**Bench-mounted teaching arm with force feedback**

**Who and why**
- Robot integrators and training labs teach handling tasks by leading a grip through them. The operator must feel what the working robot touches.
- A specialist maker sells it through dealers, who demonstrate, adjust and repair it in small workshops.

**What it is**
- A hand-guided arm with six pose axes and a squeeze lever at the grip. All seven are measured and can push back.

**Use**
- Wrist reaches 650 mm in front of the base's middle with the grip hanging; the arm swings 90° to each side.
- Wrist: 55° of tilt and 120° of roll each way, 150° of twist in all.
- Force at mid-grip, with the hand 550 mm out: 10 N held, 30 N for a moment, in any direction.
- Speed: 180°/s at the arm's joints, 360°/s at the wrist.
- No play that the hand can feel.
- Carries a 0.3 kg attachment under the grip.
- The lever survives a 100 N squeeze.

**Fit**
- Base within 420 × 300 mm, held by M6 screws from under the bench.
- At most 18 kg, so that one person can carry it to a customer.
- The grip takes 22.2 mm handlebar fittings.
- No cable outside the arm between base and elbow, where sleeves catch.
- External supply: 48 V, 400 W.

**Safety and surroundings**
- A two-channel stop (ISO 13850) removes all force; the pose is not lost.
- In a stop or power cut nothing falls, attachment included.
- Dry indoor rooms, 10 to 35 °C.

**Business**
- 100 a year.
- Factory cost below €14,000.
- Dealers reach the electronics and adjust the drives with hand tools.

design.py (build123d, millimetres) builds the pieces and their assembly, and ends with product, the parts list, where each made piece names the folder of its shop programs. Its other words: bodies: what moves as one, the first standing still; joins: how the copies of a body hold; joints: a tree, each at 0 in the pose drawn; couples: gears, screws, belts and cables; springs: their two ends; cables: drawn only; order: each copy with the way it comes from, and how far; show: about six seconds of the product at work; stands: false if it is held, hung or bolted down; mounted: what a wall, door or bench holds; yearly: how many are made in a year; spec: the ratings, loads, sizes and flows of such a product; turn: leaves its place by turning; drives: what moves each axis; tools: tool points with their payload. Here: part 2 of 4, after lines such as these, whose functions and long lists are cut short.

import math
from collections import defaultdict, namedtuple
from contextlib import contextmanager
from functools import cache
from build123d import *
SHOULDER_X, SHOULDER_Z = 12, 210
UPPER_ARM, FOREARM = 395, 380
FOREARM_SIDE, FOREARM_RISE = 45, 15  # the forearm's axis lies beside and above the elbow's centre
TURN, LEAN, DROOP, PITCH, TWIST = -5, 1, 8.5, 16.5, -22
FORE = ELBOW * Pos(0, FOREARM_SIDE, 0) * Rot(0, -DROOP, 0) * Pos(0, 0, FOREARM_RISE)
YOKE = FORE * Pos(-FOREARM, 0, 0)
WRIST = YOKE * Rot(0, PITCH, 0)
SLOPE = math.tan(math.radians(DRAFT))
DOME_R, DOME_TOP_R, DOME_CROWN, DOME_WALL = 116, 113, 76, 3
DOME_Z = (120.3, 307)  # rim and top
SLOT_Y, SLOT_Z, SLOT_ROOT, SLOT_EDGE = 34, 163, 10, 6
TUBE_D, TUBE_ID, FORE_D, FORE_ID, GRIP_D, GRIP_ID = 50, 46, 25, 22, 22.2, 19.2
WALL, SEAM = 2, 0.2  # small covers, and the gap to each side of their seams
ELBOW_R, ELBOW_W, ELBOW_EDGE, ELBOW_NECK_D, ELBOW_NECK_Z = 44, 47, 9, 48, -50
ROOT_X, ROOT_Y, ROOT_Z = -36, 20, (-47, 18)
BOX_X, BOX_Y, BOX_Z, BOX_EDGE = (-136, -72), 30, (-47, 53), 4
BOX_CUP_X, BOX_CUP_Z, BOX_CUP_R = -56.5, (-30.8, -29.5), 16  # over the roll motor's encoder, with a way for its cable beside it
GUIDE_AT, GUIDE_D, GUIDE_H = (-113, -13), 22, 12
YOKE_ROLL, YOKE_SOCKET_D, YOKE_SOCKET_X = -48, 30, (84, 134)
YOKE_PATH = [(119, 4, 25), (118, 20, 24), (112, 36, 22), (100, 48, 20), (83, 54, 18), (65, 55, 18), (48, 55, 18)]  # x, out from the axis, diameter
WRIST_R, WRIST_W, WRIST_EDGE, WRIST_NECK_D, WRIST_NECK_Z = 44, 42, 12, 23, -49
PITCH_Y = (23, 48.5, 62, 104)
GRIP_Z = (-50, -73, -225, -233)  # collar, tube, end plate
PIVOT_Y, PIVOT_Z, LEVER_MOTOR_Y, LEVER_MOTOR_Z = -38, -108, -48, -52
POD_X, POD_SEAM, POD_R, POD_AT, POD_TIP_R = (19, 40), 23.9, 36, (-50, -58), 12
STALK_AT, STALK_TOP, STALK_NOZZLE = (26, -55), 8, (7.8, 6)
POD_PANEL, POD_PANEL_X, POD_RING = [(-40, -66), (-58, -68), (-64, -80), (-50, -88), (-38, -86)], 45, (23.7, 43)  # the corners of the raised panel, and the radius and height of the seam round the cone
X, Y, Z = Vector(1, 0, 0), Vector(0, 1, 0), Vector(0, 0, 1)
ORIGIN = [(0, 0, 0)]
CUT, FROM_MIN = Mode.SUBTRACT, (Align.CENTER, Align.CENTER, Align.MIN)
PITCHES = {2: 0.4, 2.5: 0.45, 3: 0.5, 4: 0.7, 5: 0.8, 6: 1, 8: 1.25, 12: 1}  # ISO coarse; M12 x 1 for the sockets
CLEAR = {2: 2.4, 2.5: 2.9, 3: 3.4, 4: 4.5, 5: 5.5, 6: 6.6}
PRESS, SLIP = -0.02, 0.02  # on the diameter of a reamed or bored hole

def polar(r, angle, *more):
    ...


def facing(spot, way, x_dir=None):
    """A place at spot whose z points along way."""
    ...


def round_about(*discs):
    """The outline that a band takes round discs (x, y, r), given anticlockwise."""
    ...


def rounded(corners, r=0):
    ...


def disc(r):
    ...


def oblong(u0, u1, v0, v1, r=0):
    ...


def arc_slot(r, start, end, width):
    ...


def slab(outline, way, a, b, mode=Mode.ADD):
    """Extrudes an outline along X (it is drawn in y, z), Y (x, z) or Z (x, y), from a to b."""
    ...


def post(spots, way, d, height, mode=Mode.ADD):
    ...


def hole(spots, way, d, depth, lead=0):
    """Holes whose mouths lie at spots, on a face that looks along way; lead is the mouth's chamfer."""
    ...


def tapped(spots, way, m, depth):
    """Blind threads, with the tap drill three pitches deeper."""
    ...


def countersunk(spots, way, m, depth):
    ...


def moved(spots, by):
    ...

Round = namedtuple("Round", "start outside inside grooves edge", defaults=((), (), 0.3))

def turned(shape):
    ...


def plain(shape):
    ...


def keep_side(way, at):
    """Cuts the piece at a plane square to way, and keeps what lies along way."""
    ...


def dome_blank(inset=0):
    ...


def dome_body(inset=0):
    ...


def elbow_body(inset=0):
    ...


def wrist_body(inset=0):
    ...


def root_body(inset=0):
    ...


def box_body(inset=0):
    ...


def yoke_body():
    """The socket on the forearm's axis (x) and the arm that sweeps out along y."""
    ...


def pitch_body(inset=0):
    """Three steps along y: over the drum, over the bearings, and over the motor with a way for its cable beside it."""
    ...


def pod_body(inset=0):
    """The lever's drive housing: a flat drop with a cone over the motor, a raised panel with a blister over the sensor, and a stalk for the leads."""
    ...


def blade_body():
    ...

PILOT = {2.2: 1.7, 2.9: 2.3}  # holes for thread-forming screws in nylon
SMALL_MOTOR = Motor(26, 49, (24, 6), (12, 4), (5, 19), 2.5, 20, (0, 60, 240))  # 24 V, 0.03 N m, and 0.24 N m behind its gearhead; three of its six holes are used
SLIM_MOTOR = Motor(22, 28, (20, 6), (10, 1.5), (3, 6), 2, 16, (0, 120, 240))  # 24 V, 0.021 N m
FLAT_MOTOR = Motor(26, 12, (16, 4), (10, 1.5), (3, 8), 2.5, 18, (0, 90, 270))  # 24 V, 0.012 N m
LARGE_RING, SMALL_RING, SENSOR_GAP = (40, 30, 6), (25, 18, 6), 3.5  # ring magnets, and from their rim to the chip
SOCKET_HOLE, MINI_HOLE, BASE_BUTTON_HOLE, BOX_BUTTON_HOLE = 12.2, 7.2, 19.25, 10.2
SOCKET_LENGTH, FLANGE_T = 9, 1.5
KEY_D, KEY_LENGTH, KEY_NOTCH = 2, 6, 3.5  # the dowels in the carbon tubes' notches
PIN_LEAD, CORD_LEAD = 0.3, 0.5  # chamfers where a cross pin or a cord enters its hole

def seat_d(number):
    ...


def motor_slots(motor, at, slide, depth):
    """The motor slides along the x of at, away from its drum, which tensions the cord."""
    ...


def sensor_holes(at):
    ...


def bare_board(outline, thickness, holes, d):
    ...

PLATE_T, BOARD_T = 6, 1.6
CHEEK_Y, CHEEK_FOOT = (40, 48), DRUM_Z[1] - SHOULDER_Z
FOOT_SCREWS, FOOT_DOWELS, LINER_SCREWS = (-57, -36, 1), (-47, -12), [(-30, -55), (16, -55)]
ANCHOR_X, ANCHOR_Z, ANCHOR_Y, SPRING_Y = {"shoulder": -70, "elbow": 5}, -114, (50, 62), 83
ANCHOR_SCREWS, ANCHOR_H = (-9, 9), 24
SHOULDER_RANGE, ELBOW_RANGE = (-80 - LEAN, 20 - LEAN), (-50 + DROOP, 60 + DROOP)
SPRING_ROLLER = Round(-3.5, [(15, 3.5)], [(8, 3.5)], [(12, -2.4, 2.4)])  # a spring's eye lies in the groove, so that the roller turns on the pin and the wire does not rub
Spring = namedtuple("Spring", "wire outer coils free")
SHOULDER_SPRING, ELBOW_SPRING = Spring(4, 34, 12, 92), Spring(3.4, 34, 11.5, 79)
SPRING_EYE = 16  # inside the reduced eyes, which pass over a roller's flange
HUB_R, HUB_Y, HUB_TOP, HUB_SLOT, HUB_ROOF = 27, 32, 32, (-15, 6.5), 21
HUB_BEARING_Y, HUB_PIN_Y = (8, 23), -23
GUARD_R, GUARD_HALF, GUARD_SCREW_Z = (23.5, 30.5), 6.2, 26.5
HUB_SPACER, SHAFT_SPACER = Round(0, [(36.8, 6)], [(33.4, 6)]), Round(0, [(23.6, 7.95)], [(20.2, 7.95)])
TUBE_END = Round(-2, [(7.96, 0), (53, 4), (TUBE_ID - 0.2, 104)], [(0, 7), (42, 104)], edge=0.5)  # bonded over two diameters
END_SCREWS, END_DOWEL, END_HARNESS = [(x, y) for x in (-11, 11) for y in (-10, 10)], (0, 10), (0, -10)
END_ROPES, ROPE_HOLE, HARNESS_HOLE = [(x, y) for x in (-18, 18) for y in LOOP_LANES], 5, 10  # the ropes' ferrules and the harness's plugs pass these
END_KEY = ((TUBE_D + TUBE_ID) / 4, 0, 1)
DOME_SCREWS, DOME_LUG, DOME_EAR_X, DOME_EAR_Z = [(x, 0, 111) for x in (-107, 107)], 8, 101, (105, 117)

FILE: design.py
@cache
def make_spring_roller():
    return plain(SPRING_ROLLER)


@cache
def make_spring_anchor():
    """The pin's axis is z, and it stands on z = 0."""
    thick = ANCHOR_Y[1] - ANCHOR_Y[0]
    with BuildPart() as block:
        slab(oblong(-14, 14, -ANCHOR_H / 2, ANCHOR_H / 2, 1), Z, -thick, 0)
        countersunk([(0, 0, -thick)], -Z, 5, thick)
        hole([(x, ANCHOR_H / 2, -thick / 2) for x in ANCHOR_SCREWS], Y, CLEAR[4], ANCHOR_H)
    return block.part


def coil(spring, length):
    """The room that a spring takes between its seats; the wire is not drawn"""
    return plain(Round(0, [(spring.outer, length)], [(spring.outer - 2 * spring.wire, length)], edge=0))


def hooked_coil(spring, length):
    """The room that a tension spring takes: a tube for its coils and a ring for each eye, up to the middle of the wire"""
    mean, inner, half = spring.outer - spring.wire, spring.outer - 2 * spring.wire, spring.wire / 2
    eye = SPRING_EYE + spring.wire
    eyes = [(0, -half, z) for z in (eye / 2, length - eye / 2)]
    with BuildPart() as room:
        turned(Round(eye - half, [(spring.outer, length - eye + half)], [(inner, length - eye + half)], edge=0))
        post(eyes, Y, eye + spring.wire, spring.wire)
        post(eyes, Y, SPRING_EYE, spring.wire, CUT)
        for z in (eye, length - eye - spring.wire):
            slab(oblong(-mean / 2, mean / 2, z, z + spring.wire), Y, -half, half)
        keep_side(Z, 0)
        keep_side(-Z, -length)
    return room.part


@cache
def make_shoulder_spring():
    return hooked_coil(SHOULDER_SPRING, SPRING_LENGTHS["shoulder"])


@cache
def make_elbow_spring():
    return hooked_coil(ELBOW_SPRING, SPRING_LENGTHS["elbow"])


@cache
def make_shoulder_hub():
    on_top = lambda spots: [(x, y, HUB_TOP) for x, y in spots]
    roof = HUB_TOP - HUB_ROOF
    with BuildPart() as hub:
        slab(round_about((0, 0, HUB_R), (HUB_R - 1, HUB_TOP - 1, 1), (1 - HUB_R, HUB_TOP - 1, 1)), Y, -HUB_Y, HUB_Y)
        slab(oblong(*HUB_SLOT, -HUB_R - 1, HUB_ROOF), X, -HUB_R - 1, HUB_R + 1, CUT)
        hole([(0, HUB_Y, 0)], Y, seat_d("6904"), HUB_Y - HUB_BEARING_Y[0], 0.4)
        hole([(0, HUB_Y, 0)], Y, 34, HUB_Y)
        hole([(0, -HUB_Y, 0)], -Y, 20, HUB_Y, 0.4)
        hole([(-HUB_R, HUB_PIN_Y, 0)], -X, 5, 2 * HUB_R, PIN_LEAD)
        hole(on_top(x for x in END_SCREWS if x[1] < 0), Z, 4, roof)
        tapped(on_top(x for x in END_SCREWS if x[1] > 0), Z, 4, 10.2)
        hole(on_top([(0, 0)]), Z, 8, 3)
        hole(on_top([END_DOWEL]), Z, 3 + PRESS, 7)
        hole(on_top([END_HARNESS]), Z, HARNESS_HOLE, roof)
        hole(on_top(END_ROPES), Z, ROPE_HOLE, roof)
        for side in (-1, 1):
            tapped([(side * HUB_R, 0, GUARD_SCREW_Z)], X * side, 3, 5.5)
    return hub.part


@cache
def make_pulley_guard():
    """Two of these close the hub's slot over the pulley, and leave a gap for the harness."""
    inner, outer = GUARD_R
    with BuildPart() as guard:
        slab((disc(outer) - disc(inner)) & oblong(0.2, outer, -outer, 0), Y, -GUARD_HALF, GUARD_HALF)
        slab(rounded([(inner, 0), (outer, 0), (outer, HUB_TOP - 1), (HUB_R, HUB_TOP - 1), (HUB_R, HUB_ROOF - 0.2), (inner, HUB_ROOF - 0.2)]), Y, -GUARD_HALF, GUARD_HALF)
        hole([(outer, 0, GUARD_SCREW_Z)], X, CLEAR[3], outer - HUB_R)
    return guard.part


@cache
def make_hub_spacer():
    return plain(HUB_SPACER)


@cache
def make_shaft_spacer():
    return plain(SHAFT_SPACER)


@cache
def make_tube_end():
    inside = lambda spots: [(x, y, 7) for x, y in spots]
    with BuildPart() as end:
        turned(TUBE_END)
        hole(inside(END_SCREWS), Z, CLEAR[4], 7)
        hole(inside(END_ROPES), Z, ROPE_HOLE, 7)
        hole(inside([END_DOWEL]), Z, 3 + SLIP, 7)
        hole(inside([END_HARNESS]), Z, HARNESS_HOLE, 7)
        hole([(*END_KEY[:2], 0)], -Z, KEY_D + PRESS, TUBE_END.outside[1][1])
    return end.part


@cache
def dome_shell():
    with BuildPart() as shell:
        add(dome_body())
        add(dome_body(DOME_WALL), mode=CUT)
    return shell.part


@cache
def make_dome_half():
    """The outer skin; its seam with the slot's liner runs along the slot's rounded rim. Its two ears hang under the base's top."""
    rim, back, low = DOME_Z[0], DOME_LUG + DOME_WALL, DOME_EAR_Z[0]
    with BuildPart() as ears:
        for side in (-1, 1):
            slab(rounded([(side * x, y) for x, y in ((113.3, 1), (115.1, 1), (115.3, DOME_LUG), (115.3, back), (113.1, back), (113.1, DOME_LUG))]), Z, low, rim + 1)
            slab(oblong(*sorted((side * DOME_EAR_X, side * 114)), *DOME_EAR_Z), Y, DOME_LUG, back)
        slab(rounded([(0, low), (DOME_LUG, low), (2, rim - 1), (0, rim - 1)]), X, -120, 120, CUT)
        hole(moved(DOME_SCREWS, Y * back), Y, 3.2, DOME_WALL)
    with BuildPart() as half:
        add(dome_body())
        add(dome_blank(DOME_WALL), mode=CUT)
        keep_side(Y, SEAM)
        slab(rounded([(0, rim - 1), (120, rim - 1), (120, rim + 120 * SLOPE), (0, rim)]), X, -120, 120, CUT)
        add(ears.part.solids())
    return half.part


def slot_liner(side):
    floor, screws = SLOT_Z - DOME_WALL, [(SHOULDER_X - side * x, side * CHEEK_Y[0], SHOULDER_Z + z) for x, z in LINER_SCREWS]
    with BuildPart() as liner:
        add(dome_shell())
        add(dome_blank(DOME_WALL + 0.3), mode=Mode.INTERSECT)
        keep_side(Y * side, SEAM)
        for x, _, _ in screws:  # blocks that the cheek's screws go into
            slab(oblong(*sorted((side * 22, side * CHEEK_Y[0])), floor - 10, floor + 1), X, x - 6, x + 6)
        hole(screws, Y * side, PILOT[2.9], 13)
        for x, _, z in DOME_SCREWS:  # lugs for the dome's ears
            slab(round_about((x, z, 4.5), (0.96 * x, floor - 2, 4.5)), Y, side * SEAM, side * DOME_LUG)
        post(DOME_SCREWS, Y * side, PILOT[2.9], DOME_LUG, CUT)
        hole([(SHOULDER_X, side * CHEEK_Y[0], SHOULDER_Z)], Y * side, 26, 8)
        if side < 0:  # the harness comes up here, in a chimney that ends below the swinging hub and pulley guards
            low, high = SHOULDER_Z - GUARD_R[1] - 1.5, SHOULDER_Z - HUB_R - 1.5
            slab(rounded([(-16, SLOT_Z - 1), (-0.4, SLOT_Z - 1), (-0.4, low), (-7, low), (-7, high), (-16, high)]), X, SHOULDER_X - 7, SHOULDER_X + 7)
            slab(oblong(SHOULDER_X - 5.4, SHOULDER_X + 5.4, -14.4, -2), Z, floor - 1, SHOULDER_Z, CUT)
    return liner.part


@cache
def make_near_liner():
    return slot_liner(-1)


@cache
def make_far_liner():
    return slot_liner(1)


# ---------------------------------------------------------------- elbow, drawn about its centre
FORK_R, FORK_HALF, FORK_Y, FORK_GAP, FORK_CROTCH = 29, 15, (-14, 13), 6, -25
ELBOW_STOP_R, ELBOW_STOP_D, ELBOW_HARNESS_Z = 21, 8, -23
ELBOW_SLOT = [DROOP - a for a in ELBOW_RANGE[::-1]]
FORK_KEEPERS = [(x, FORK_Y[1], z) for x, z in (polar(16.3, a) for a in (100, 220))]
NEAR_COVER_SCREWS, FAR_COVER_SCREWS = [(0, FORK_Y[0], z) for z in (-20, -40)], [(x, FORK_Y[1], z) for x, z in (polar(21, a) for a in (130, 180))]
J3_SENSOR = facing((0, FORK_Y[0], 0), -Y, Vector(polar(1, 25)[0], 0, polar(1, 25)[1]))
BLOCK_Y, BLOCK_X, STUB_SEAT = 15, (-32, -10), 22
ELBOW_SHAFT = Round(-15.2, [(15 - SLIP, FORK_Y[1]), (19, FOREARM_SIDE - BLOCK_Y), (15 - SLIP, FOREARM_SIDE + BLOCK_Y - 1)], [(4.05, -13.2), (0, FOREARM_SIDE + BLOCK_Y - 1)], [(14.3, -14.1, -13)], 0.25)
ROOT_SCREWS, ROOT_SOCKET = [(-14, BLOCK_Y, 10.5), (-27, BLOCK_Y, -16)], (-15, 0, ROOT_Z[0])


@cache
def make_elbow_fork():
    below = lambda spots: [(x, -y, ELBOW_NECK_Z) for x, y in spots]
    near, far = FORK_Y
    slack = math.degrees(0.45 / ELBOW_STOP_R)
    with BuildPart() as fork:
        post([(0, near, 0)], Y, 2 * FORK_R, far - near)
        slab(oblong(-FORK_HALF, FORK_HALF, ELBOW_NECK_Z, 0), Y, near, far)
        fillet([e for e in fork.edges().filter_by(Axis.Y) if abs(abs(e.center().X) - FORK_HALF) < 0.01 and e.center().Z > -30], 8)
        slab(oblong(-FORK_GAP, FORK_GAP, FORK_CROTCH, FORK_R + 1), X, -FORK_R - 1, FORK_R + 1, CUT)
        hole([(0, far, 0)], Y, seat_d("6902"), far - near - 1, 0.4)
        hole([(0, far, 0)], Y, 25, far - near)
        slab(arc_slot(ELBOW_STOP_R, ELBOW_SLOT[0] + slack, ELBOW_SLOT[1] - slack, ELBOW_STOP_D + 1), Y, 0, far, CUT)
        slab(round_about((0, ELBOW_HARNESS_Z, HARNESS_HOLE / 2), (0, 2 * ELBOW_NECK_Z, HARNESS_HOLE / 2)), Y, FORK_GAP - 0.5, far, CUT)  # the harness's way
        hole(FORK_KEEPERS + FAR_COVER_SCREWS, Y, 3, far - FORK_GAP)
        hole(sensor_holes(J3_SENSOR) + NEAR_COVER_SCREWS[:1], -Y, 2, -near - FORK_GAP)
        tapped(NEAR_COVER_SCREWS[1:], -Y, 2, 7)
        tapped(below(END_SCREWS), -Z, 4, 10.2)
        hole(below([(0, 0)]), -Z, 8, 3)
        hole(below([END_DOWEL]), -Z, 3 + PRESS, 7)
    return fork.part


@cache
def make_elbow_shaft():
    with BuildPart() as shaft:
        turned(ELBOW_SHAFT)
        hole([(10, 0, 0)], X, 4, 20)
        hole([(0, 10, FOREARM_SIDE)], Y, 4, 20)
    return shaft.part


def elbow_cover(side, screws, post_d):
    with BuildPart() as posts:
        post(screws, Y * side, post_d, ELBOW_W / 2)
        add(elbow_body(1), mode=Mode.INTERSECT)
    with BuildPart() as cover:
        add(elbow_body())
        add(elbow_body(WALL), mode=CUT)
        keep_side(Y * side, SEAM)
        add(posts.part.solids())
    return cover.part


@cache
def make_elbow_near_cover():
    with BuildPart() as cover:
        add(elbow_cover(-1, NEAR_COVER_SCREWS, 7.6))
        hole(NEAR_COVER_SCREWS, Y, CLEAR[2], 12)
        hole(moved(NEAR_COVER_SCREWS, -Y * 2), Y, 4.4, 12)  # DIN 974-1 counterbores for M2
    return cover.part


@cache
def make_elbow_far_cover():
    face = ELBOW_W / 2
    with BuildPart() as cover:
        add(elbow_cover(1, FAR_COVER_SCREWS, 9))
        hole(FAR_COVER_SCREWS, -Y, CLEAR[3], 12)
        hole(moved(FAR_COVER_SCREWS, Y * 3), -Y, 6, 12)
        hole([(0, face, 0)], Y, 21, WALL + 1)
        hole([(-1.5, face + 1, ELBOW_HARNESS_Z)], Y, HARNESS_HOLE + 3, WALL + 2)
        slab(arc_slot(ELBOW_STOP_R, *ELBOW_SLOT, ELBOW_STOP_D + 2), Y, face - WALL - 1, face, CUT)
    return cover.part


# ---------------------------------------------------------------- forearm, drawn about its axis above the elbow; it points along -x
ROLL_FACE, ROLL_BOSS, PITCH_FACE, PITCH_BOSS, TWIST_FACE = -119, 44, 40, 17, 15  # where each small drive's frame begins, and its depth
ROLL_NOSE_D, ROLL_NOSE, STUB_SPIGOT = 28, 57, 13  # the roll frame reaches through the box's rear wall to the stub
STUB = Round(-BLOCK_X[0] - 18, [(STUB_SEAT - 0.1, -BLOCK_X[0]), (FORE_D, -ROLL_FACE - ROLL_NOSE), (STUB_SEAT - 0.1, STUB_SPIGOT - ROLL_FACE - ROLL_NOSE)], [(18, STUB_SPIGOT - ROLL_FACE - ROLL_NOSE)])
STUB_PINS = (23, STUB_SPIGOT / 2 - ROLL_FACE - ROLL_NOSE)  # cross pins set the angle of both bonded ends


@cache
def make_root_block():
    with BuildPart() as block:
        slab(oblong(*BLOCK_X, -FOREARM_RISE - 6, 15, 2), Y, -BLOCK_Y, BLOCK_Y)
        slab(round_about((0, -FOREARM_RISE, 12), (-16, -FOREARM_RISE + 3, 9)), Y, -BLOCK_Y, BLOCK_Y)
        slab(round_about((0, -FOREARM_RISE, 12), (ELBOW_STOP_R, -FOREARM_RISE, 8)), Y, -BLOCK_Y, BLOCK_Y)
        fillet([e for e in block.edges().filter_by(Axis.Y) if abs(e.center().X - BLOCK_X[1]) < 0.01 and -6 < e.center().Z < 0], 5)
        hole([(0, -BLOCK_Y, -FOREARM_RISE)], -Y, 15, 2 * BLOCK_Y, 0.4)
        hole([(BLOCK_X[0], 0, 0)], -X, STUB_SEAT, 18.5, 0.4)
        hole([(0, 0, 13 - FOREARM_RISE)], Z, 4, 26)
        hole([(ELBOW_STOP_R, -BLOCK_Y, -FOREARM_RISE)], -Y, ELBOW_STOP_D + PRESS, 2 * BLOCK_Y)
        hole([(-STUB_PINS[0], 0, 15)], Z, 4, 21 + FOREARM_RISE, PIN_LEAD)
        tapped(ROOT_SCREWS, Y, 3, 6)
    return block.part


@cache
def make_root_cover():
    with BuildPart() as cover:
        add(root_body())
        add(root_body(WALL), mode=CUT)
        slab(oblong(-ROOT_Y - 20, 15, -19, 15, 13), X, ROOT_X - 1, ROOT_X + WALL + 1, CUT)  # slides over the stub
        post(ROOT_SCREWS, Y, 9, ROOT_Y - BLOCK_Y - 1)
        countersunk(moved(ROOT_SCREWS, Y * (ROOT_Y - BLOCK_Y)), Y, 3, 6)
        hole([ROOT_SOCKET], -Z, SOCKET_HOLE, WALL + 1)
    return cover.part


# A small drive is drawn about its joint's axis z: the frame lies below z = 0, the drum above it, and the motor on +x.
DRUM_FACE, ROPE_Z, DRUM_BACK, SMALL_GROOVE, CRIMP_D, STOP_PIN_DEPTH, RING_Z = 8, 11, 14, (8.6, 13.4), 4.5, 8.5, 2
DRUM_FLANGE, CORD_HOLE, CRIMP_DEPTH = 1, 1.5, 3.8
ROLL_CORD_HOLE, ROLL_CORD_SPREAD = 1.2, 1.2  # each end of the roll cord has a hole of its own, to the side on which it leaves the capstan
SMALL_ROPE, WRIST_CAPSTAN_D, GEARED_PLATE, SMALL_SLIDE = 0.6, 6.6, 5, 1.5  # roll and pitch
FINE_ROPE, SMALL_CAPSTAN, SMALL_PLATE, FINE_SLIDE = 0.4, 3.1, 3, 0.75  # twist and lever
SMALL_FLOOR, SMALL_APART, SMALL_STOP_R, SMALL_STOP_D = 46.2, 30, 18.5, 4  # 6.5 to 1 behind the gearhead
FINE_FLOOR, FINE_APART, FINE_STOP_R, FINE_STOP_D = 34.6, 24, 14.5, 3  # 10 to 1
SMALL_LOBES, SMALL_KEEPERS = [polar(SMALL_STOP_R, a) for a in (50, -50)], [(0, side * 14.5, 0) for side in (-1, 1)]
BOSS_CORNERS = [(*SMALL_KEEPERS[0][:2], 3.4), (*SMALL_LOBES[1], 4), (*SMALL_LOBES[0], 4), (*SMALL_KEEPERS[1][:2], 3.4)]
SENSOR_WING = [(-33, 5, 3), (-33, -5, 3)]
JACK_X, JACK_TIP_Y = SMALL_APART - 5, 4.6  # a set screw in the plate's edge wedges the motor's boss away from the drum
ROLL_DRIVE = FORE * facing((ROLL_FACE, 0, 0), -X, -Z)
PITCH_DRIVE = YOKE * facing((0, PITCH_FACE, 0), -Y, X)
TWIST_DRIVE = WRIST * Pos(0, 0, TWIST_FACE)
ROLL_SENSOR, PITCH_SENSOR, TWIST_SENSOR = (Rot(0, 0, a) * Pos(SMALL_RING[0] / 2 + SENSOR_GAP, 0, 0) for a in (180, -90, 180))
ROLL_SPAN, PITCH_SPAN = 31, 16  # over both bearings
ROLL_RANGE, PITCH_RANGE, TWIST_RANGE, LEVER_RANGE = (-135, 135), (-65 - PITCH, 65 - PITCH), (-108, 70), (0, 20)  # the twist's pegs stop the pod short of the pitch housing
ROLL_WINDOW = (-15, 0, -ROLL_SPAN - 7.5)


def drum_steps(floor):
    return [(17.9, DRUM_FACE), (floor + 2 * DRUM_FLANGE, DRUM_BACK)]


ROLL_SPINDLE = Round(-ROLL_SPAN - 2.5, [(15 - SLIP, 0), *drum_steps(SMALL_FLOOR), (FORE_ID - 0.2, 64)], [(10, 17), (19, 64)], [(14.3, -ROLL_SPAN - 1.1, -ROLL_SPAN), (SMALL_FLOOR, *SMALL_GROOVE)], 0.25)
PITCH_SHAFT = Round(-PITCH_SPAN - 2.5, [(15 - SLIP, 0), *drum_steps(SMALL_FLOOR), (26, 22), (7.96, 25)], [(9, 6), (0, 25)], [(14.3, -PITCH_SPAN - 1.1, -PITCH_SPAN), (SMALL_FLOOR, *SMALL_GROOVE)], 0.25)
TWIST_SHAFT = Round(-77, [(10 - SLIP, -43), (12 - SLIP, 0), (14.5, 1), *drum_steps(FINE_FLOOR)], (), [(11.5, -6.1, -5), (FINE_FLOOR, *SMALL_GROOVE)], 0.25)
ROLL_SPACER, PITCH_SPACER = (Round(0, [(23.8, span - 10)], [(21.4, span - 10)]) for span in (ROLL_SPAN, PITCH_SPAN))
PITCH_SCREWS = [(x, z) for x in (-9, 9) for z in (-4.5, 4.5)]
YOKE_END = (YOKE_PATH[-1][0], *polar(YOKE_PATH[-1][1], YOKE_ROLL))  # in the yoke link's frame
YOKE_SPIGOT, YOKE_BORE_X = (13, 12.5), YOKE_SOCKET_X[0] + SOCKET_LENGTH
YOKE_PIN, YOKE_PIN_WAY = 7, Vector(0, *polar(1, -YOKE_ROLL))  # a cross pin this far along the spigot sets the pitch axis's angle
YOKE_KEY_X, SPINDLE_KEY_Z, SPINDLE_KEY_ANGLE = YOKE_BORE_X + 1.5, DRUM_BACK + 1.5, 180 - YOKE_ROLL
PAD_HALF, PAD_TOP = 9, YOKE_SPIGOT[0] / 2 + 4
FORE_TUBE = FOREARM - YOKE_BORE_X + ROLL_FACE - DRUM_BACK
SMALL_CAPSTAN_SHAPE, SMALL_CAPSTAN_SCREW = Round(2, [(8, 10), (5, 17.3)], [(3 + SLIP, 7), (0, 17.3)], [(SMALL_CAPSTAN, 10, 16.5)], 0.2), (4, 0, 4.3)
WRIST_CAPSTAN, WRIST_CAPSTAN_SCREW = Round(4.5, [(11.5, 12), (8.5, 19.5)], [(5 + SLIP, 19.5)], [(WRIST_CAPSTAN_D, 12, 18.7)], 0.2), (5.7, 0, 8.5)  # the shaft runs right through


def stop_pegs(stop_r, d, pin_angle, travel):
    """Two pegs in a drum meet the frame's pin at the ends of its travel."""
    beside = math.degrees(2 * math.asin((d / 2 + 0.02) / stop_r))
    return [polar(stop_r, a, DRUM_BACK) for a in (pin_angle - travel[1] - beside, pin_angle - travel[0] + beside)]


PITCH_TRAVEL = tuple(a + PITCH for a in PITCH_RANGE)
ROLL_PEGS, PITCH_PEGS = (stop_pegs(SMALL_STOP_R, SMALL_STOP_D, 50, travel) for travel in (ROLL_RANGE, PITCH_TRAVEL))
TWIST_PEGS = stop_pegs(FINE_STOP_R, FINE_STOP_D, 90 - TWIST, TWIST_RANGE)


def rope_way(travel):
    """The side of a drum that lies away from the capstan at mid-travel."""
    return Vector(polar(1, 180 - sum(travel) / 2))


def drum_features(floor, pegs, peg_d, travel, cord_hole=CORD_HOLE, offsets=(0,), depth=CRIMP_DEPTH):
    """Holes for the stop pegs, and chamfered cross holes that lead the cord's ends to a pocket for their crimped stops."""
    way, rim, pocket = rope_way(travel), floor / 2 + DRUM_FLANGE, floor / 2 - 6.75
    hole(pegs, Z, peg_d + PRESS, DRUM_BACK - DRUM_FACE)
    hole([way * pocket + Z * DRUM_BACK], Z, CRIMP_D, depth)
    hole([way * rim + Z * (ROPE_Z + z) for z in offsets], way, cord_hole, rim - pocket, DRUM_FLANGE + CORD_LEAD)


def small_frame(depth, span, sensor, plate, thick=GEARED_PLATE):
    """Plate for the motor and the sensor, and the boss for two bearings."""
    slab(round_about(*plate), Z, -thick, 0)
    post([(SMALL_APART, 0, -GEARED_PLATE)], -Z, SMALL_MOTOR.d + 2 * SMALL_SLIDE + 1, depth, CUT)
    slab(round_about((0, 0, 15), *BOSS_CORNERS), Z, -depth, 0)
    hole(ORIGIN, Z, seat_d("6802"), span, 0.3)
    hole(ORIGIN, Z, STUB_SEAT, depth)
    motor_slots(SMALL_MOTOR, Pos(SMALL_APART, 0, 0), SMALL_SLIDE, GEARED_PLATE)
    tapped([(JACK_X, 17, -GEARED_PLATE / 2)], Y, 3, 14)
    hole(sensor_holes(sensor), Z, 2, thick)
    tapped(SMALL_KEEPERS, Z, 3, 6)
    hole([(*SMALL_LOBES[0], 0)], Z, SMALL_STOP_D + PRESS, STOP_PIN_DEPTH + 1)
    tapped([(*p, -depth) for p in SMALL_LOBES], -Z, 3, 6)


@cache
def make_roll_frame():
    with BuildPart() as frame:
        small_frame(ROLL_BOSS, ROLL_SPAN, ROLL_SENSOR, [*SENSOR_WING, *BOSS_CORNERS[:2], (SMALL_APART, 0, 14.5), *BOSS_CORNERS[2:]])
        post([(0, 0, -ROLL_BOSS)], -Z, ROLL_NOSE_D, ROLL_NOSE - ROLL_BOSS)
        hole([(0, 0, -ROLL_NOSE)], -Z, STUB_SEAT, ROLL_NOSE - ROLL_SPAN, 0.4)
        hole([ROLL_WINDOW], -X, 10, 8)
        hole([(-ROLL_NOSE_D / 2, 0, STUB_PINS[1] + ROLL_FACE)], -X, 4, ROLL_NOSE_D)
    return frame.part


def yoke_pad():
    """The pad's centre in the pitch drive's frame."""
    return YOKE_END[0], YOKE_END[2], PITCH_FACE - YOKE_END[1]


@cache
def make_pitch_frame():
    x, y, z = yoke_pad()
    with BuildPart() as frame:
        small_frame(PITCH_BOSS, PITCH_SPAN, PITCH_SENSOR, [(0, 0, 15), (-5, -34, 3), (x - 15, y - 6, 3), (x - 3, y - 6, 3), (x - 3, y + 6, 3), (SMALL_APART, 0, 14.5), *BOSS_CORNERS[2:]], PAD_HALF - z)
        slab(oblong(x - 18, x, y - PAD_HALF, y + PAD_HALF, 3), Z, z - PAD_HALF, z + PAD_TOP)
        hole([(*SMALL_LOBES[0], 0)], Z, 3 - PITCHES[3], PITCH_BOSS)  # lets the air out behind the stop pin
        hole([(x, y, z)], X, YOKE_SPIGOT[0], YOKE_SPIGOT[1] + 0.5, 0.3)
        hole([(x - YOKE_PIN, y, z + PAD_TOP)], Z, 4, PAD_TOP + PAD_HALF, PIN_LEAD)
    return frame.part


@cache
def make_stub():
    with BuildPart() as stub:
        turned(STUB)
        hole([(FORE_D / 2, 0, z) for z in STUB_PINS], X, 4, FORE_D)
    return stub.part


@cache
def make_roll_spacer():
    return plain(ROLL_SPACER)


@cache
def make_pitch_spacer():
    return plain(PITCH_SPACER)


@cache
def make_small_capstan():
    with BuildPart() as capstan:
        turned(SMALL_CAPSTAN_SHAPE)
        hole([SMALL_CAPSTAN_SCREW], X, 2, 4)
    return capstan.part


@cache
def make_wrist_capstan():
    with BuildPart() as capstan:
        turned(WRIST_CAPSTAN)
        hole([Vector(WRIST_CAPSTAN_SCREW) + X], X, 3, 6)
    return capstan.part


@cache
def make_roll_spindle():
    with BuildPart() as spindle:
        turned(ROLL_SPINDLE)
        drum_features(SMALL_FLOOR, ROLL_PEGS, SMALL_STOP_D, ROLL_RANGE, ROLL_CORD_HOLE, (-ROLL_CORD_SPREAD, ROLL_CORD_SPREAD), DRUM_BACK - DRUM_FACE)
        hole([polar(FORE_D / 2, SPINDLE_KEY_ANGLE, SPINDLE_KEY_Z)], Vector(polar(1, SPINDLE_KEY_ANGLE)), KEY_D + PRESS, FORE_D / 2)
    return spindle.part


@cache
def make_pitch_shaft():
    with BuildPart() as shaft:
        turned(PITCH_SHAFT)
        drum_features(SMALL_FLOOR, PITCH_PEGS, SMALL_STOP_D, PITCH_TRAVEL)
        tapped([(x, y, 22) for x, y in PITCH_SCREWS], Z, 3, 7)
    return shaft.part


@cache
def make_twist_shaft():
    with BuildPart() as shaft:
        turned(TWIST_SHAFT)
        drum_features(FINE_FLOOR, TWIST_PEGS, FINE_STOP_D, TWIST_RANGE)
        hole([(0, 6, COLLAR_PIN_Z - TWIST_FACE)], Y, 3, 12)
    return shaft.part


@cache
def make_yoke():
    x, y, _ = YOKE_PATH[-1]
    front, rear = YOKE_SOCKET_X
    with BuildPart() as yoke:
        add(yoke_body())
        post([(x, y, 0)], -X, YOKE_SPIGOT[0] - 0.06, YOKE_SPIGOT[1])
        hole([(rear, 0, 0)], X, FORE_D + 0.2, rear - YOKE_BORE_X, 0.4)
        hole([(front, 0, 0)], -X, 12, YOKE_BORE_X - front)  # M12 x 1 for the socket
        hole([(YOKE_KEY_X, 0, YOKE_SOCKET_D / 2)], Z, KEY_D + PRESS, KEY_LENGTH)
        hole([Vector(x - YOKE_PIN, y, 0) + YOKE_PIN_WAY * YOKE_SPIGOT[0] / 2], YOKE_PIN_WAY, 4, YOKE_SPIGOT[0])
    return yoke.part


# the button box; its halves meet on the forearm's axis
BOX_BUTTONS = [(-121, -BOX_Y, 34), (-122, -BOX_Y, -30)]
BOX_SWITCHES = [((-105, -BOX_Y, 33), 15, 12, 3), ((-106, -BOX_Y, -30), 15, 19, 5)]  # centre, width, height, bezel
BOX_SOCKETS = [(-121, BOX_Y, 37), (-121, BOX_Y, -27)]
BOX_POSTS = [(-131, 0, 48), (-77, 0, 48), (-131, 0, -42)]
WRIST_BOARD = facing((-100, 23.5, 0), -Y, X)
WRIST_BOARD_SIZE, WRIST_BOARD_HOLES = (-11, 24, -42, 42), [(x, y) for x in (-7, 20) for y in (-38.5, 38.5)]
GUIDE, GUIDE_HOLE_Z, GUIDE_HOLE = Round(-GUIDE_H, [(GUIDE_D, -1.5), (20, 0)], edge=0.4), BOX_Z[0] - 6.3, 9
GUIDE_SCREWS = [(side * 3.2, -7, 0) for side in (-1, 1)]


def box_screws(side):
    return [(BOX_X[1], -y, -x) for x, y in SMALL_LOBES if y * side < 0]


def board_screws():
    return [(WRIST_BOARD * Pos(x, y, 0)).position for x, y in WRIST_BOARD_HOLES]

def box_half(side):
    with BuildPart() as posts:
        post(BOX_POSTS, Y * side, 7.6, BOX_Y)
        add(box_body(1), mode=Mode.INTERSECT)
    add(box_body())
    add(box_body(WALL), mode=CUT)
    keep_side(Y * side, SEAM)
    add(posts.part.solids())
    hole([(BOX_X[0], 0, 0)], -X, FORE_D + 2, WALL + 1)
    hole([(BOX_CUP_X, 0, 0)], X, ROLL_NOSE_D + 0.6, BOX_CUP_X - BOX_X[1] + WALL + 1)
    post(moved(box_screws(side), -X), -X, 7, BOX_X[1] - ROLL_FACE - ROLL_BOSS - 1)
    hole(box_screws(side), X, CLEAR[3], 4)


@cache
def make_cable_guide():
    """The lever motor's cable slides through its nylon bush."""
    with BuildPart() as guide:
        turned(GUIDE)
        hole([(GUIDE_D / 2, 0, GUIDE_HOLE_Z - BOX_Z[0])], X, GUIDE_HOLE, GUIDE_D)
        tapped(GUIDE_SCREWS, Z, 3, 7)
    return guide.part


def guide_screws():
    return moved(GUIDE_SCREWS, Vector(*GUIDE_AT, BOX_Z[0] + WALL))


@cache
def make_box_near_half():
    with BuildPart() as half:
        box_half(-1)
        hole(guide_screws(), Z, CLEAR[3], WALL)
        hole(BOX_POSTS, Y, PILOT[2.2], 9)
        hole(BOX_BUTTONS, -Y, BOX_BUTTON_HOLE, WALL + 1)
        for (x, y, z), wide, high, _ in BOX_SWITCHES:
            slab(oblong(x - wide / 2 + 0.9, x + wide / 2 - 0.9, z - high / 2 + 0.9, z + high / 2 - 0.9), Y, y - 1, y + WALL + 1, CUT)
    return half.part


@cache
def make_box_far_half():
    with BuildPart() as half:
        box_half(1)
        hole(BOX_POSTS, -Y, 2.5, 4)
        hole(moved(BOX_POSTS, Y * 3), -Y, 4.8, BOX_Y)
        hole(BOX_SOCKETS, Y, SOCKET_HOLE, WALL + 1)
        post(board_screws(), Y, 5.5, 5)
        hole(board_screws(), -Y, PILOT[2.2], 5.5)
    return half.part


@cache
def make_wrist_board():
    return bare_board(oblong(*WRIST_BOARD_SIZE), BOARD_T, WRIST_BOARD_HOLES, 2.2)


# ---------------------------------------------------------------- wrist, drawn about its centre
PITCH_SOCKET, PITCH_BOOT, PITCH_LID_SCREW = (-30, 43, 5), facing((12, 53, 22.5), Z), (-14, 36, -44.5)
PITCH_LIP_BORE = 49.4  # the lid's lip stands clear of the pitch drum's rim
TWIST_HALF, TWIST_BACK, TWIST_LUGS = 12.5, (12, 18), ((-33, -26), (9, TWIST_FACE))
TWIST_KEEPERS = [(side * 9, 9, 0) for side in (-1, 1)]
SHELL_SCREWS = [(x, WRIST_W / 2, -21) for x in (-6, 6)]
WRIST_POSTS = [(10.7, 0, -37.2), (-28, 0, 27)]
WRIST_WINDOW, WRIST_SOCKETS = ((-9, 20), 21), [((-32, 1), -6), ((-28, -17), -21)]  # the sockets' centres, and the slope of their plugs
WRIST_BOOT = Rot(0, 60, 0) * facing((0, 0, WRIST_R), Z, -X)
MINI_FACE = 3 - WRIST_W / 2
WRIST_SEAM = [(-10, 41), (-9, 30), (-9, 9), (-31, 10), (-32, 1), (-28, -17), (-19, -29), (-4, -36)]


def pitch_cover_screws():
    return [(x, PITCH_Y[2], y) for x, y in SMALL_LOBES]


@cache
def make_pitch_cover():
    x, y, z = PITCH_SOCKET
    with BuildPart() as cover:
        add(pitch_body())
        post([PITCH_SOCKET], X, 21, 16)
        add(pitch_body(WALL), mode=CUT)
        post([(x + WALL, y, z)], X, 17, 16, CUT)
        keep_side(Y, PITCH_Y[0] + WALL)
        hole([PITCH_SOCKET], -X, SOCKET_HOLE, 16)
        post(moved(pitch_cover_screws(), -Y), -Y, 7, PITCH_Y[2] - PITCH_FACE - PITCH_BOSS - 1)
        hole(pitch_cover_screws(), Y, CLEAR[3], 6)
        slab(oblong(0, YOKE_END[1] + 9.6, YOKE_END[2] - 9.6, YOKE_END[2] + 9.6, 9), X, YOKE_END[0] - 1.5, YOKE_END[0] + 10, CUT)  # slides over the yoke's arm
        post([PITCH_BOOT.position], -Z, 15, WALL)
        post([PITCH_BOOT.position], Z, 15, 3, CUT)
        hole([PITCH_BOOT.position], Z, 11, 4)
        post([PITCH_LID_SCREW], Z, 8, 3.5)
        post([PITCH_LID_SCREW], -Z, 8, 3, CUT)
        hole([PITCH_LID_SCREW], -Z, 3.2, 5)
    return cover.part


@cache
def make_pitch_lid():
    x, y, z = PITCH_LID_SCREW
    inner = PITCH_Y[0]
    with BuildPart() as lip:
        add(pitch_body(WALL + 0.3))
        slab(oblong(-40, 60, -60, 40), Y, inner + WALL - 0.5, inner + WALL + 1.2, Mode.INTERSECT)
        hole([(0, inner, 0)], -Y, PITCH_LIP_BORE, 10)
        slab(oblong(20, 60, -60, 40), Y, inner, inner + 10, CUT)
    with BuildPart() as lid:
        add(pitch_body())
        keep_side(-Y, -inner - WALL)
        add(lip.part.solids())
        slab(oblong(x - 4, x + 4, z + 3.6, z + 12), Y, inner + 1, y + 4)
        hole([(x, y, z + 3.6)], -Z, PILOT[2.9], 8.4)
        hole([(0, inner, 0)], -Y, 28, WALL)
    return lid.part


@cache
def make_twist_frame():
    """Drawn in the twist drive's frame: two lugs on a back plate, with wings for the motor and the sensor."""
    (low, low_top), (high, _) = ((a - TWIST_FACE, b - TWIST_FACE) for a, b in TWIST_LUGS)
    front, back = TWIST_BACK
    corners = [(side * (TWIST_HALF - 1), back - 1, 1) for side in (1, -1)]
    with BuildPart() as frame:
        slab(round_about((0, 0, TWIST_HALF), *corners), Z, low, 0)
        slab(round_about(*SENSOR_WING, (0, 0, TWIST_HALF), (FINE_APART, 0, 11), *corners), Z, -SMALL_PLATE, 0)
        slab(oblong(-20, front, low_top, high), X, -TWIST_HALF, TWIST_HALF, CUT)
        hole(ORIGIN, Z, seat_d("6801"), 5, 0.3)
        hole(ORIGIN, Z, seat_d("6800"), -low)
        motor_slots(SLIM_MOTOR, Pos(FINE_APART, 0, 0), FINE_SLIDE, SMALL_PLATE)
        hole(sensor_holes(TWIST_SENSOR), Z, 2, SMALL_PLATE)
        hole(TWIST_KEEPERS, Z, 3, -high)
        hole([(0, FINE_STOP_R, 0)], Z, FINE_STOP_D + PRESS, STOP_PIN_DEPTH + 1)
        hole([(0, back, -TWIST_FACE)], Y, 8, back - front)
        hole([(x, back, z - TWIST_FACE) for x, z in PITCH_SCREWS], Y, CLEAR[3], back - front)
        hole([(x, back, z - TWIST_FACE) for x, _, z in SHELL_SCREWS], Y, 3, back - front)
    return frame.part


def wrist_half(side):
    with BuildPart() as posts:
        post(WRIST_POSTS, Y * side, 7.6, WRIST_W / 2)
        add(wrist_body(1), mode=Mode.INTERSECT)
    add(wrist_body())
    add(wrist_body(WALL), mode=CUT)
    way = WRIST_BOOT.z_axis.direction
    keep_side(Y * side, SEAM)
    hole([WRIST_BOOT.position], way, 9, 5)
    add(posts.part.solids())
    through, blind = WRIST_POSTS[::-side]
    hole([through], -Y * side, 2.5, 4)
    hole([Vector(through) + Y * side * 3], -Y * side, 4.8, WRIST_W)
    hole([blind], -Y * side, PILOT[2.2], 9)


@cache
def make_wrist_near_shell():
    face = -WRIST_W / 2
    with BuildSketch() as line:
        with BuildLine():
            FilletPolyline(*WRIST_SEAM, radius=2)
        trace(line_width=0.6)
    with BuildPart() as seam:  # the service lid's seam is a groove
        slab(line.sketch, Y, face - 1, face + 8)
        add(wrist_body(0.5), mode=CUT)
    with BuildPart() as shell:
        wrist_half(-1)
        add(seam.part.solids(), mode=CUT)
        (x, z), d = WRIST_WINDOW
        hole([(x, face, z)], -Y, d, 4)
        for (x, z), _ in WRIST_SOCKETS:
            post([(x, MINI_FACE - 1, z)], Y, 15.5, WALL + 1)
            hole([(x, face, z)], -Y, 13, MINI_FACE - face)
            hole([(x, MINI_FACE, z)], -Y, MINI_HOLE, WALL)
    return shell.part


@cache
def make_wrist_far_shell():
    with BuildPart() as shell:
        wrist_half(1)
        post(moved(SHELL_SCREWS, -Y), -Y, 9, WRIST_W / 2 - TWIST_BACK[1] - 1)
        countersunk(SHELL_SCREWS, Y, 3, 4)
        hole([(0, WRIST_W / 2, 0)], Y, 27, 4)
    return shell.part


# ---------------------------------------------------------------- grip and lever; the lever lies toward -y
COLLAR_PIN_Z = -56
GRIP_COLLAR = Round(GRIP_Z[1] - 25, [(GRIP_ID - 0.1, GRIP_Z[1]), (29, GRIP_Z[0]), (12.8, TWIST_LUGS[0][0])], [(10, TWIST_LUGS[0][0])], edge=0.5)
GRIP_PLUG = Round(GRIP_Z[2] - 1.5, [(7.96, GRIP_Z[2]), (GRIP_ID - 0.1, GRIP_Z[2] + 16)])
PLATE_SCREWS, TOOL_SOCKET = [(x, 0, GRIP_Z[3]) for x in (-6.5, 6.5)], (-21, 0, GRIP_Z[2])
PLUG_SCREW_WAY, PLUG_SCREW_Z = Vector(polar(1, -120)), GRIP_Z[2] + 5
PLATE_HOLE_WAY = Vector(polar(1, -40))
LEVER_HEAD_R = 9.6  # the head's round runs clear under the bracket
BRACKET_HALF, BRACKET_Z, TONGUE, CLAMP_Z, CLAMP_SCREW_Y = 10, (-47, -98), 3, (-92, -76), -17
POD_POSTS, POD_SCREWS = [(-24, -51.5), (-26, -78)], [(-68, -34), (-60, -86)]
LEVER_SPRING_Z, LEVER_SPRING_Y, LEVER_SPRING = -121, (-37, -15), Spring(0.8, 6, 12, 29)  # 17 N fitted, so the lever starts at 3.4 N in mid-blade
LEVER_APART = math.hypot(LEVER_MOTOR_Y - PIVOT_Y, LEVER_MOTOR_Z - PIVOT_Z)
LEVER_X = 28  # the motor plate's inner face
LEVER_DRIVE = facing((LEVER_X, PIVOT_Y, PIVOT_Z), -X, Vector(0, LEVER_MOTOR_Y - PIVOT_Y, LEVER_MOTOR_Z - PIVOT_Z))  # in the grip's frame
LEVER_SENSOR = facing((0, 0, -SMALL_PLATE), -Z, X)
SECTOR_R, SECTOR_Z, SECTOR_REST = 54.8, (0.8, 4.8), 10  # 32 to 1
SECTOR_PIN_WAY, BUSH_SEAT = Vector(polar(1, SECTOR_REST + 90)), 7.95
LEVER_SHAFT = Round(-4.1, [(5.98, 38.2), (10, 41.5), (7, 48)], [(4.05, -2.1), (0, 48)])
LEVER_CAP = Round(9.3, [(19, 18.3)], [(6.1, 18.3)], edge=0.8)
LEVER_PIN_X, LEVER_PIN_WAY = -6.5, (LEVER_DRIVE.inverse() * Pos(LEVER_X, PIVOT_Y - 1, PIVOT_Z)).position
POD_INLET, STALK_INLET, TIP_INLET = (57, LEVER_MOTOR_Y, LEVER_MOTOR_Z - 2), (STALK_AT[0] + 2, STALK_AT[1], STALK_TOP), (33, PIVOT_Y, PIVOT_Z - POD_TIP_R)


@cache
def make_grip_collar():
    with BuildPart() as collar:
        turned(GRIP_COLLAR)
        hole([(0, 15, COLLAR_PIN_Z)], Y, 3, 30)
    return collar.part


@cache
def make_grip_tube():
    with BuildPart() as tube:
        post([(0, 0, GRIP_Z[2])], Z, GRIP_D, GRIP_Z[1] - GRIP_Z[2])
        post([(0, 0, GRIP_Z[2])], Z, GRIP_ID, GRIP_Z[1] - GRIP_Z[2], CUT)
        hole([PLUG_SCREW_WAY * GRIP_D / 2 + Z * PLUG_SCREW_Z], PLUG_SCREW_WAY, CLEAR[2.5], 4)
    return tube.part


@cache
def make_grip_plug():
    with BuildPart() as plug:
        turned(GRIP_PLUG)
        tapped([(x, y, GRIP_Z[2]) for x, y, _ in PLATE_SCREWS], -Z, 3, 9)
        tapped([PLUG_SCREW_WAY * (GRIP_ID - 0.1) / 2 + Z * PLUG_SCREW_Z], PLUG_SCREW_WAY, 2.5, 6)
    return plug.part


@cache
def make_end_plate():
    top, bottom = GRIP_Z[2:]
    with BuildPart() as plate:
        slab(Pos(2, 0) * round_about((0, 0, 17), (-26, 3, 4), (-26, -3, 4)), Z, bottom, top)
        hole([(0, 0, top)], Z, 8, 2)
        hole(PLATE_SCREWS, -Z, CLEAR[3], top - bottom)
        hole([TOOL_SOCKET], Z, 6, top - bottom)
        tapped([X * 2 + PLATE_HOLE_WAY * 17 + Z * (top + bottom) / 2], PLATE_HOLE_WAY, 4, 5)  # takes an attachment's set screw
    return plate.part


@cache
def make_lever_bracket():
    (top, bottom), half, clamp = BRACKET_Z, BRACKET_HALF, sum(CLAMP_Z) / 2
    with BuildPart() as bracket:
        slab(rounded([(-48, bottom), (-12.5, bottom), (-12.5, -75), (-16, -73), (-16, top), (-40, top), (-42, -64), (-48, -68)], 1.5), X, -half, half)
        slab(oblong(-1.5, 1.5, -60, -38), Z, bottom, top, CUT)  # between the two ribs
        slab(oblong(-60, -39, -62, -60.5), X, -half, half, CUT)
        slab(round_about((PIVOT_Y, PIVOT_Z, 7.5), (-20, bottom + 2, 2), (-36, bottom + 2, 2)), X, -TONGUE, TONGUE)
        slab(oblong(-17, -12, LEVER_SPRING_Z - 6, bottom + 1, 1.5), X, -5, 5)  # the return spring's seat
        post([(0, 0, CLAMP_Z[0])], Z, 30, CLAMP_Z[1] - CLAMP_Z[0])
        post([(-21, CLAMP_SCREW_Y, clamp)], X, 15, 12)
        slab(oblong(-16, -8, -17, -2), Z, clamp - 6, clamp + 6)
        hole([(0, 0, top)], Z, GRIP_D, 100)
        slab(oblong(-half - 1.4, -half + 0.1, -30, -3), Z, CLAMP_Z[0] - 1, CLAMP_Z[1] + 1, CUT)  # the clamp's slit
        slab(oblong(-half, 0, -7.5, -3), Z, *CLAMP_Z, CUT)  # it meets the bore in a blunt land
        hole([(-21, CLAMP_SCREW_Y, clamp)], -X, CLEAR[4], 32)
        hole([(-TONGUE, PIVOT_Y, PIVOT_Z)], -X, BUSH_SEAT, 2 * TONGUE)
        slab(oblong(-1.7, 1.7, -19.5, -15), Z, COLLAR_PIN_Z - 1.7, top, CUT)  # the collar's pin keys the bracket
        hole([(0, -17, LEVER_SPRING_Z)], -Y, LEVER_SPRING.outer + 0.6, 2)
        hole([(half, y, z) for y, z in POD_POSTS], X, PILOT[2.9], 12)
    return bracket.part


@cache
def make_lever():
    """Released, the square corner of its head meets the bracket."""
    half, reach = BRACKET_HALF - 0.5, BRACKET_Z[1] - PIVOT_Z - 0.1
    with BuildPart() as lever:
        slab(round_about((PIVOT_Y, PIVOT_Z, LEVER_HEAD_R), (PIVOT_Y - reach + 1, PIVOT_Z + reach - 1, 1), (PIVOT_Y - reach + 3, PIVOT_Z - 8, 3)), X, -half - 0.1, half + 0.1)
        add(blade_body())
        slab(round_about((PIVOT_Y, PIVOT_Z, 8.2), (-15, PIVOT_Z + 6, 8), (PIVOT_Y - 4, PIVOT_Z + 12, 4)), X, -TONGUE - 0.3, TONGUE + 0.3, CUT)
        slab(oblong(PIVOT_Y + 5, 0, LEVER_SPRING_Z, PIVOT_Z), X, -TONGUE - 0.3, TONGUE + 0.3, CUT)  # the fork's floor ends in a blunt land
        hole([(-BRACKET_HALF, PIVOT_Y, PIVOT_Z)], -X, 6, 2 * BRACKET_HALF)
        hole([(LEVER_PIN_X, PIVOT_Y - 11, PIVOT_Z)], -Y, 2, 22)
        hole([(0, LEVER_SPRING_Y[0] + 10, LEVER_SPRING_Z)], Y, LEVER_SPRING.outer + 1, 10)
    return lever.part


@cache
def make_lever_shaft():
    with BuildPart() as shaft:
        turned(LEVER_SHAFT)
        hole([LEVER_PIN_WAY * 4 + Z * (LEVER_X - LEVER_PIN_X)], LEVER_PIN_WAY, 2, 8)
        hole([SECTOR_PIN_WAY * 4 + Z * sum(SECTOR_Z) / 2], SECTOR_PIN_WAY, 2, 8)
    return shaft.part


@cache
def make_sector():
    """An arc on a stem, with the motor's way on +x when the lever is half pressed."""
    with BuildSketch() as rim:
        Circle(SECTOR_R)
        Circle(SECTOR_R - 5, mode=CUT)
        Polygon((0, 0), polar(80, -15), polar(80, 15), align=None, mode=Mode.INTERSECT)
        fillet(rim.vertices(), 1)
    with BuildPart() as sector:
        slab(rim.sketch, Z, *SECTOR_Z)
        slab(round_about((0, 0, 7), (SECTOR_R - 4, 0, 3)), Z, *SECTOR_Z)
        fillet([e for e in sector.edges().filter_by(Axis.Z) if 1 < abs(e.center().Y) < 4 and e.center().X > SECTOR_R - 6], 3.5)
        hole([(0, 0, SECTOR_Z[1])], Z, 6, 4)
        hole([(0, 8, sum(SECTOR_Z) / 2)], Y, 2, 16)
        hole([polar(SECTOR_R - 2.5, a, SECTOR_Z[1]) for a in (-12, 12)], Z, 1.5, 4)  # the cord's crimped stops lie behind these
    return sector.part


@cache
def make_lever_spring():
    return coil(LEVER_SPRING, LEVER_SPRING_Y[1] - LEVER_SPRING_Y[0])


@cache
def make_lever_cap():
    return plain(LEVER_CAP)


@cache
def make_lever_rope():
    """It lies along the sector and takes three turns round the motor's shaft."""
    r, middle = FLAT_MOTOR.shaft[0] / 2, sum(SECTOR_Z) / 2
    with BuildPart() as rope:
        slab((disc(SECTOR_R + FINE_ROPE) - disc(SECTOR_R)) & rounded([(0, 0), polar(80, SECTOR_REST - 13), polar(80, SECTOR_REST + 13)]), Z, middle - FINE_ROPE / 2, middle + FINE_ROPE / 2)
        slab(Pos(LEVER_APART, 0) * (disc(r + FINE_ROPE) - disc(r)), Z, middle - 1.5 * FINE_ROPE, middle + 1.5 * FINE_ROPE)
    return rope.part


def in_lever_drive(spots):
    return [(LEVER_DRIVE.inverse() * Pos(LEVER_X, y, z)).position for y, z in spots]


@cache
def make_lever_plate():
    upper, lower = in_lever_drive(POD_POSTS)
    with BuildPart() as plate:
        slab(round_about((0, 0, 8.5), (LEVER_APART, 0, 13), (upper.X, upper.Y, 4), (lower.X, lower.Y, 4)), Z, -SMALL_PLATE, 0)
        hole(ORIGIN, Z, 8 + PRESS, SMALL_PLATE)
        motor_slots(FLAT_MOTOR, Pos(LEVER_APART, 0, 0), FINE_SLIDE, SMALL_PLATE)
        hole([upper, lower], Z, 3.2, SMALL_PLATE)
        hole(sensor_holes(LEVER_SENSOR), -Z, 2, SMALL_PLATE)
    return plate.part


def pod_half(side):
    with BuildPart() as posts:
        post([(POD_SEAM, y, z) for y, z in POD_SCREWS], X * side, 7, 20)
        add(pod_body(1), mode=Mode.INTERSECT)
    add(pod_body())
    add(pod_body(WALL), mode=CUT)
    keep_side(X * side, side * POD_SEAM + 0.1)
    add(posts.part.solids())


@cache
def make_pod_inner_shell():
    with BuildPart() as shell:
        pod_half(-1)
        slab(round_about((*POD_POSTS[1], 5), (*POD_POSTS[0], 5), (-36, -66, 5)), X, BRACKET_HALF, POD_X[0] + 1)  # the foot on the bracket
        post([(POD_X[0] + 1, y, z) for y, z in POD_POSTS], X, 6, LEVER_X - POD_X[0] - 1)
        hole([(LEVER_X, y, z) for y, z in POD_POSTS], X, 3.2, 20)
        hole([(POD_X[0], PIVOT_Y, PIVOT_Z)], -X, 7, WALL)
        hole([(POD_X[0], y, z) for y, z in POD_SCREWS], -X, 2.5, POD_SEAM - POD_X[0])
    return shell.part


@cache
def make_pod_outer_shell():
    with BuildPart() as shell:
        pod_half(1)
        hole([(POD_SEAM, y, z) for y, z in POD_SCREWS], -X, PILOT[2.2], 9)
        post([Vector(STALK_INLET) - Z], Z, STALK_NOZZLE[0], STALK_NOZZLE[1] + 1)
        hole([Vector(STALK_INLET) + Z * STALK_NOZZLE[1]], Z, 4, STALK_NOZZLE[1] + WALL + 1)
        with Locations(facing((POD_RING[1], *POD_INLET[1:]), X)):  # the motor cap's seam is a groove
            Torus(POD_RING[0], 0.4, mode=CUT)
        hole([POD_INLET], X, 10, 6)  # for the bush that is bonded to the cable's sheath and takes its pull
        hole([TIP_INLET], -Z, 3.5, 4)
    return shell.part


# ---------------------------------------------------------------- placing, in the order of assembly
PLACES, BODIES, FASTENERS, JOINS, STEPS = defaultdict(list), defaultdict(list), {}, [], [[]]
SCREW_NORMS = {"Cap": "ISO4762 M", "Button": "ISO7380 M", "Countersunk": "ISO10642 M", "Set": "ISO4026 M", "Tapping": "TAPPING "}
HERE = Location()


def listed(vector):
    return [round(v, 4) + 0 for v in vector]


def join(kind, copy, *others):
    JOINS.extend([copy, other, kind] for other in others)
    return copy
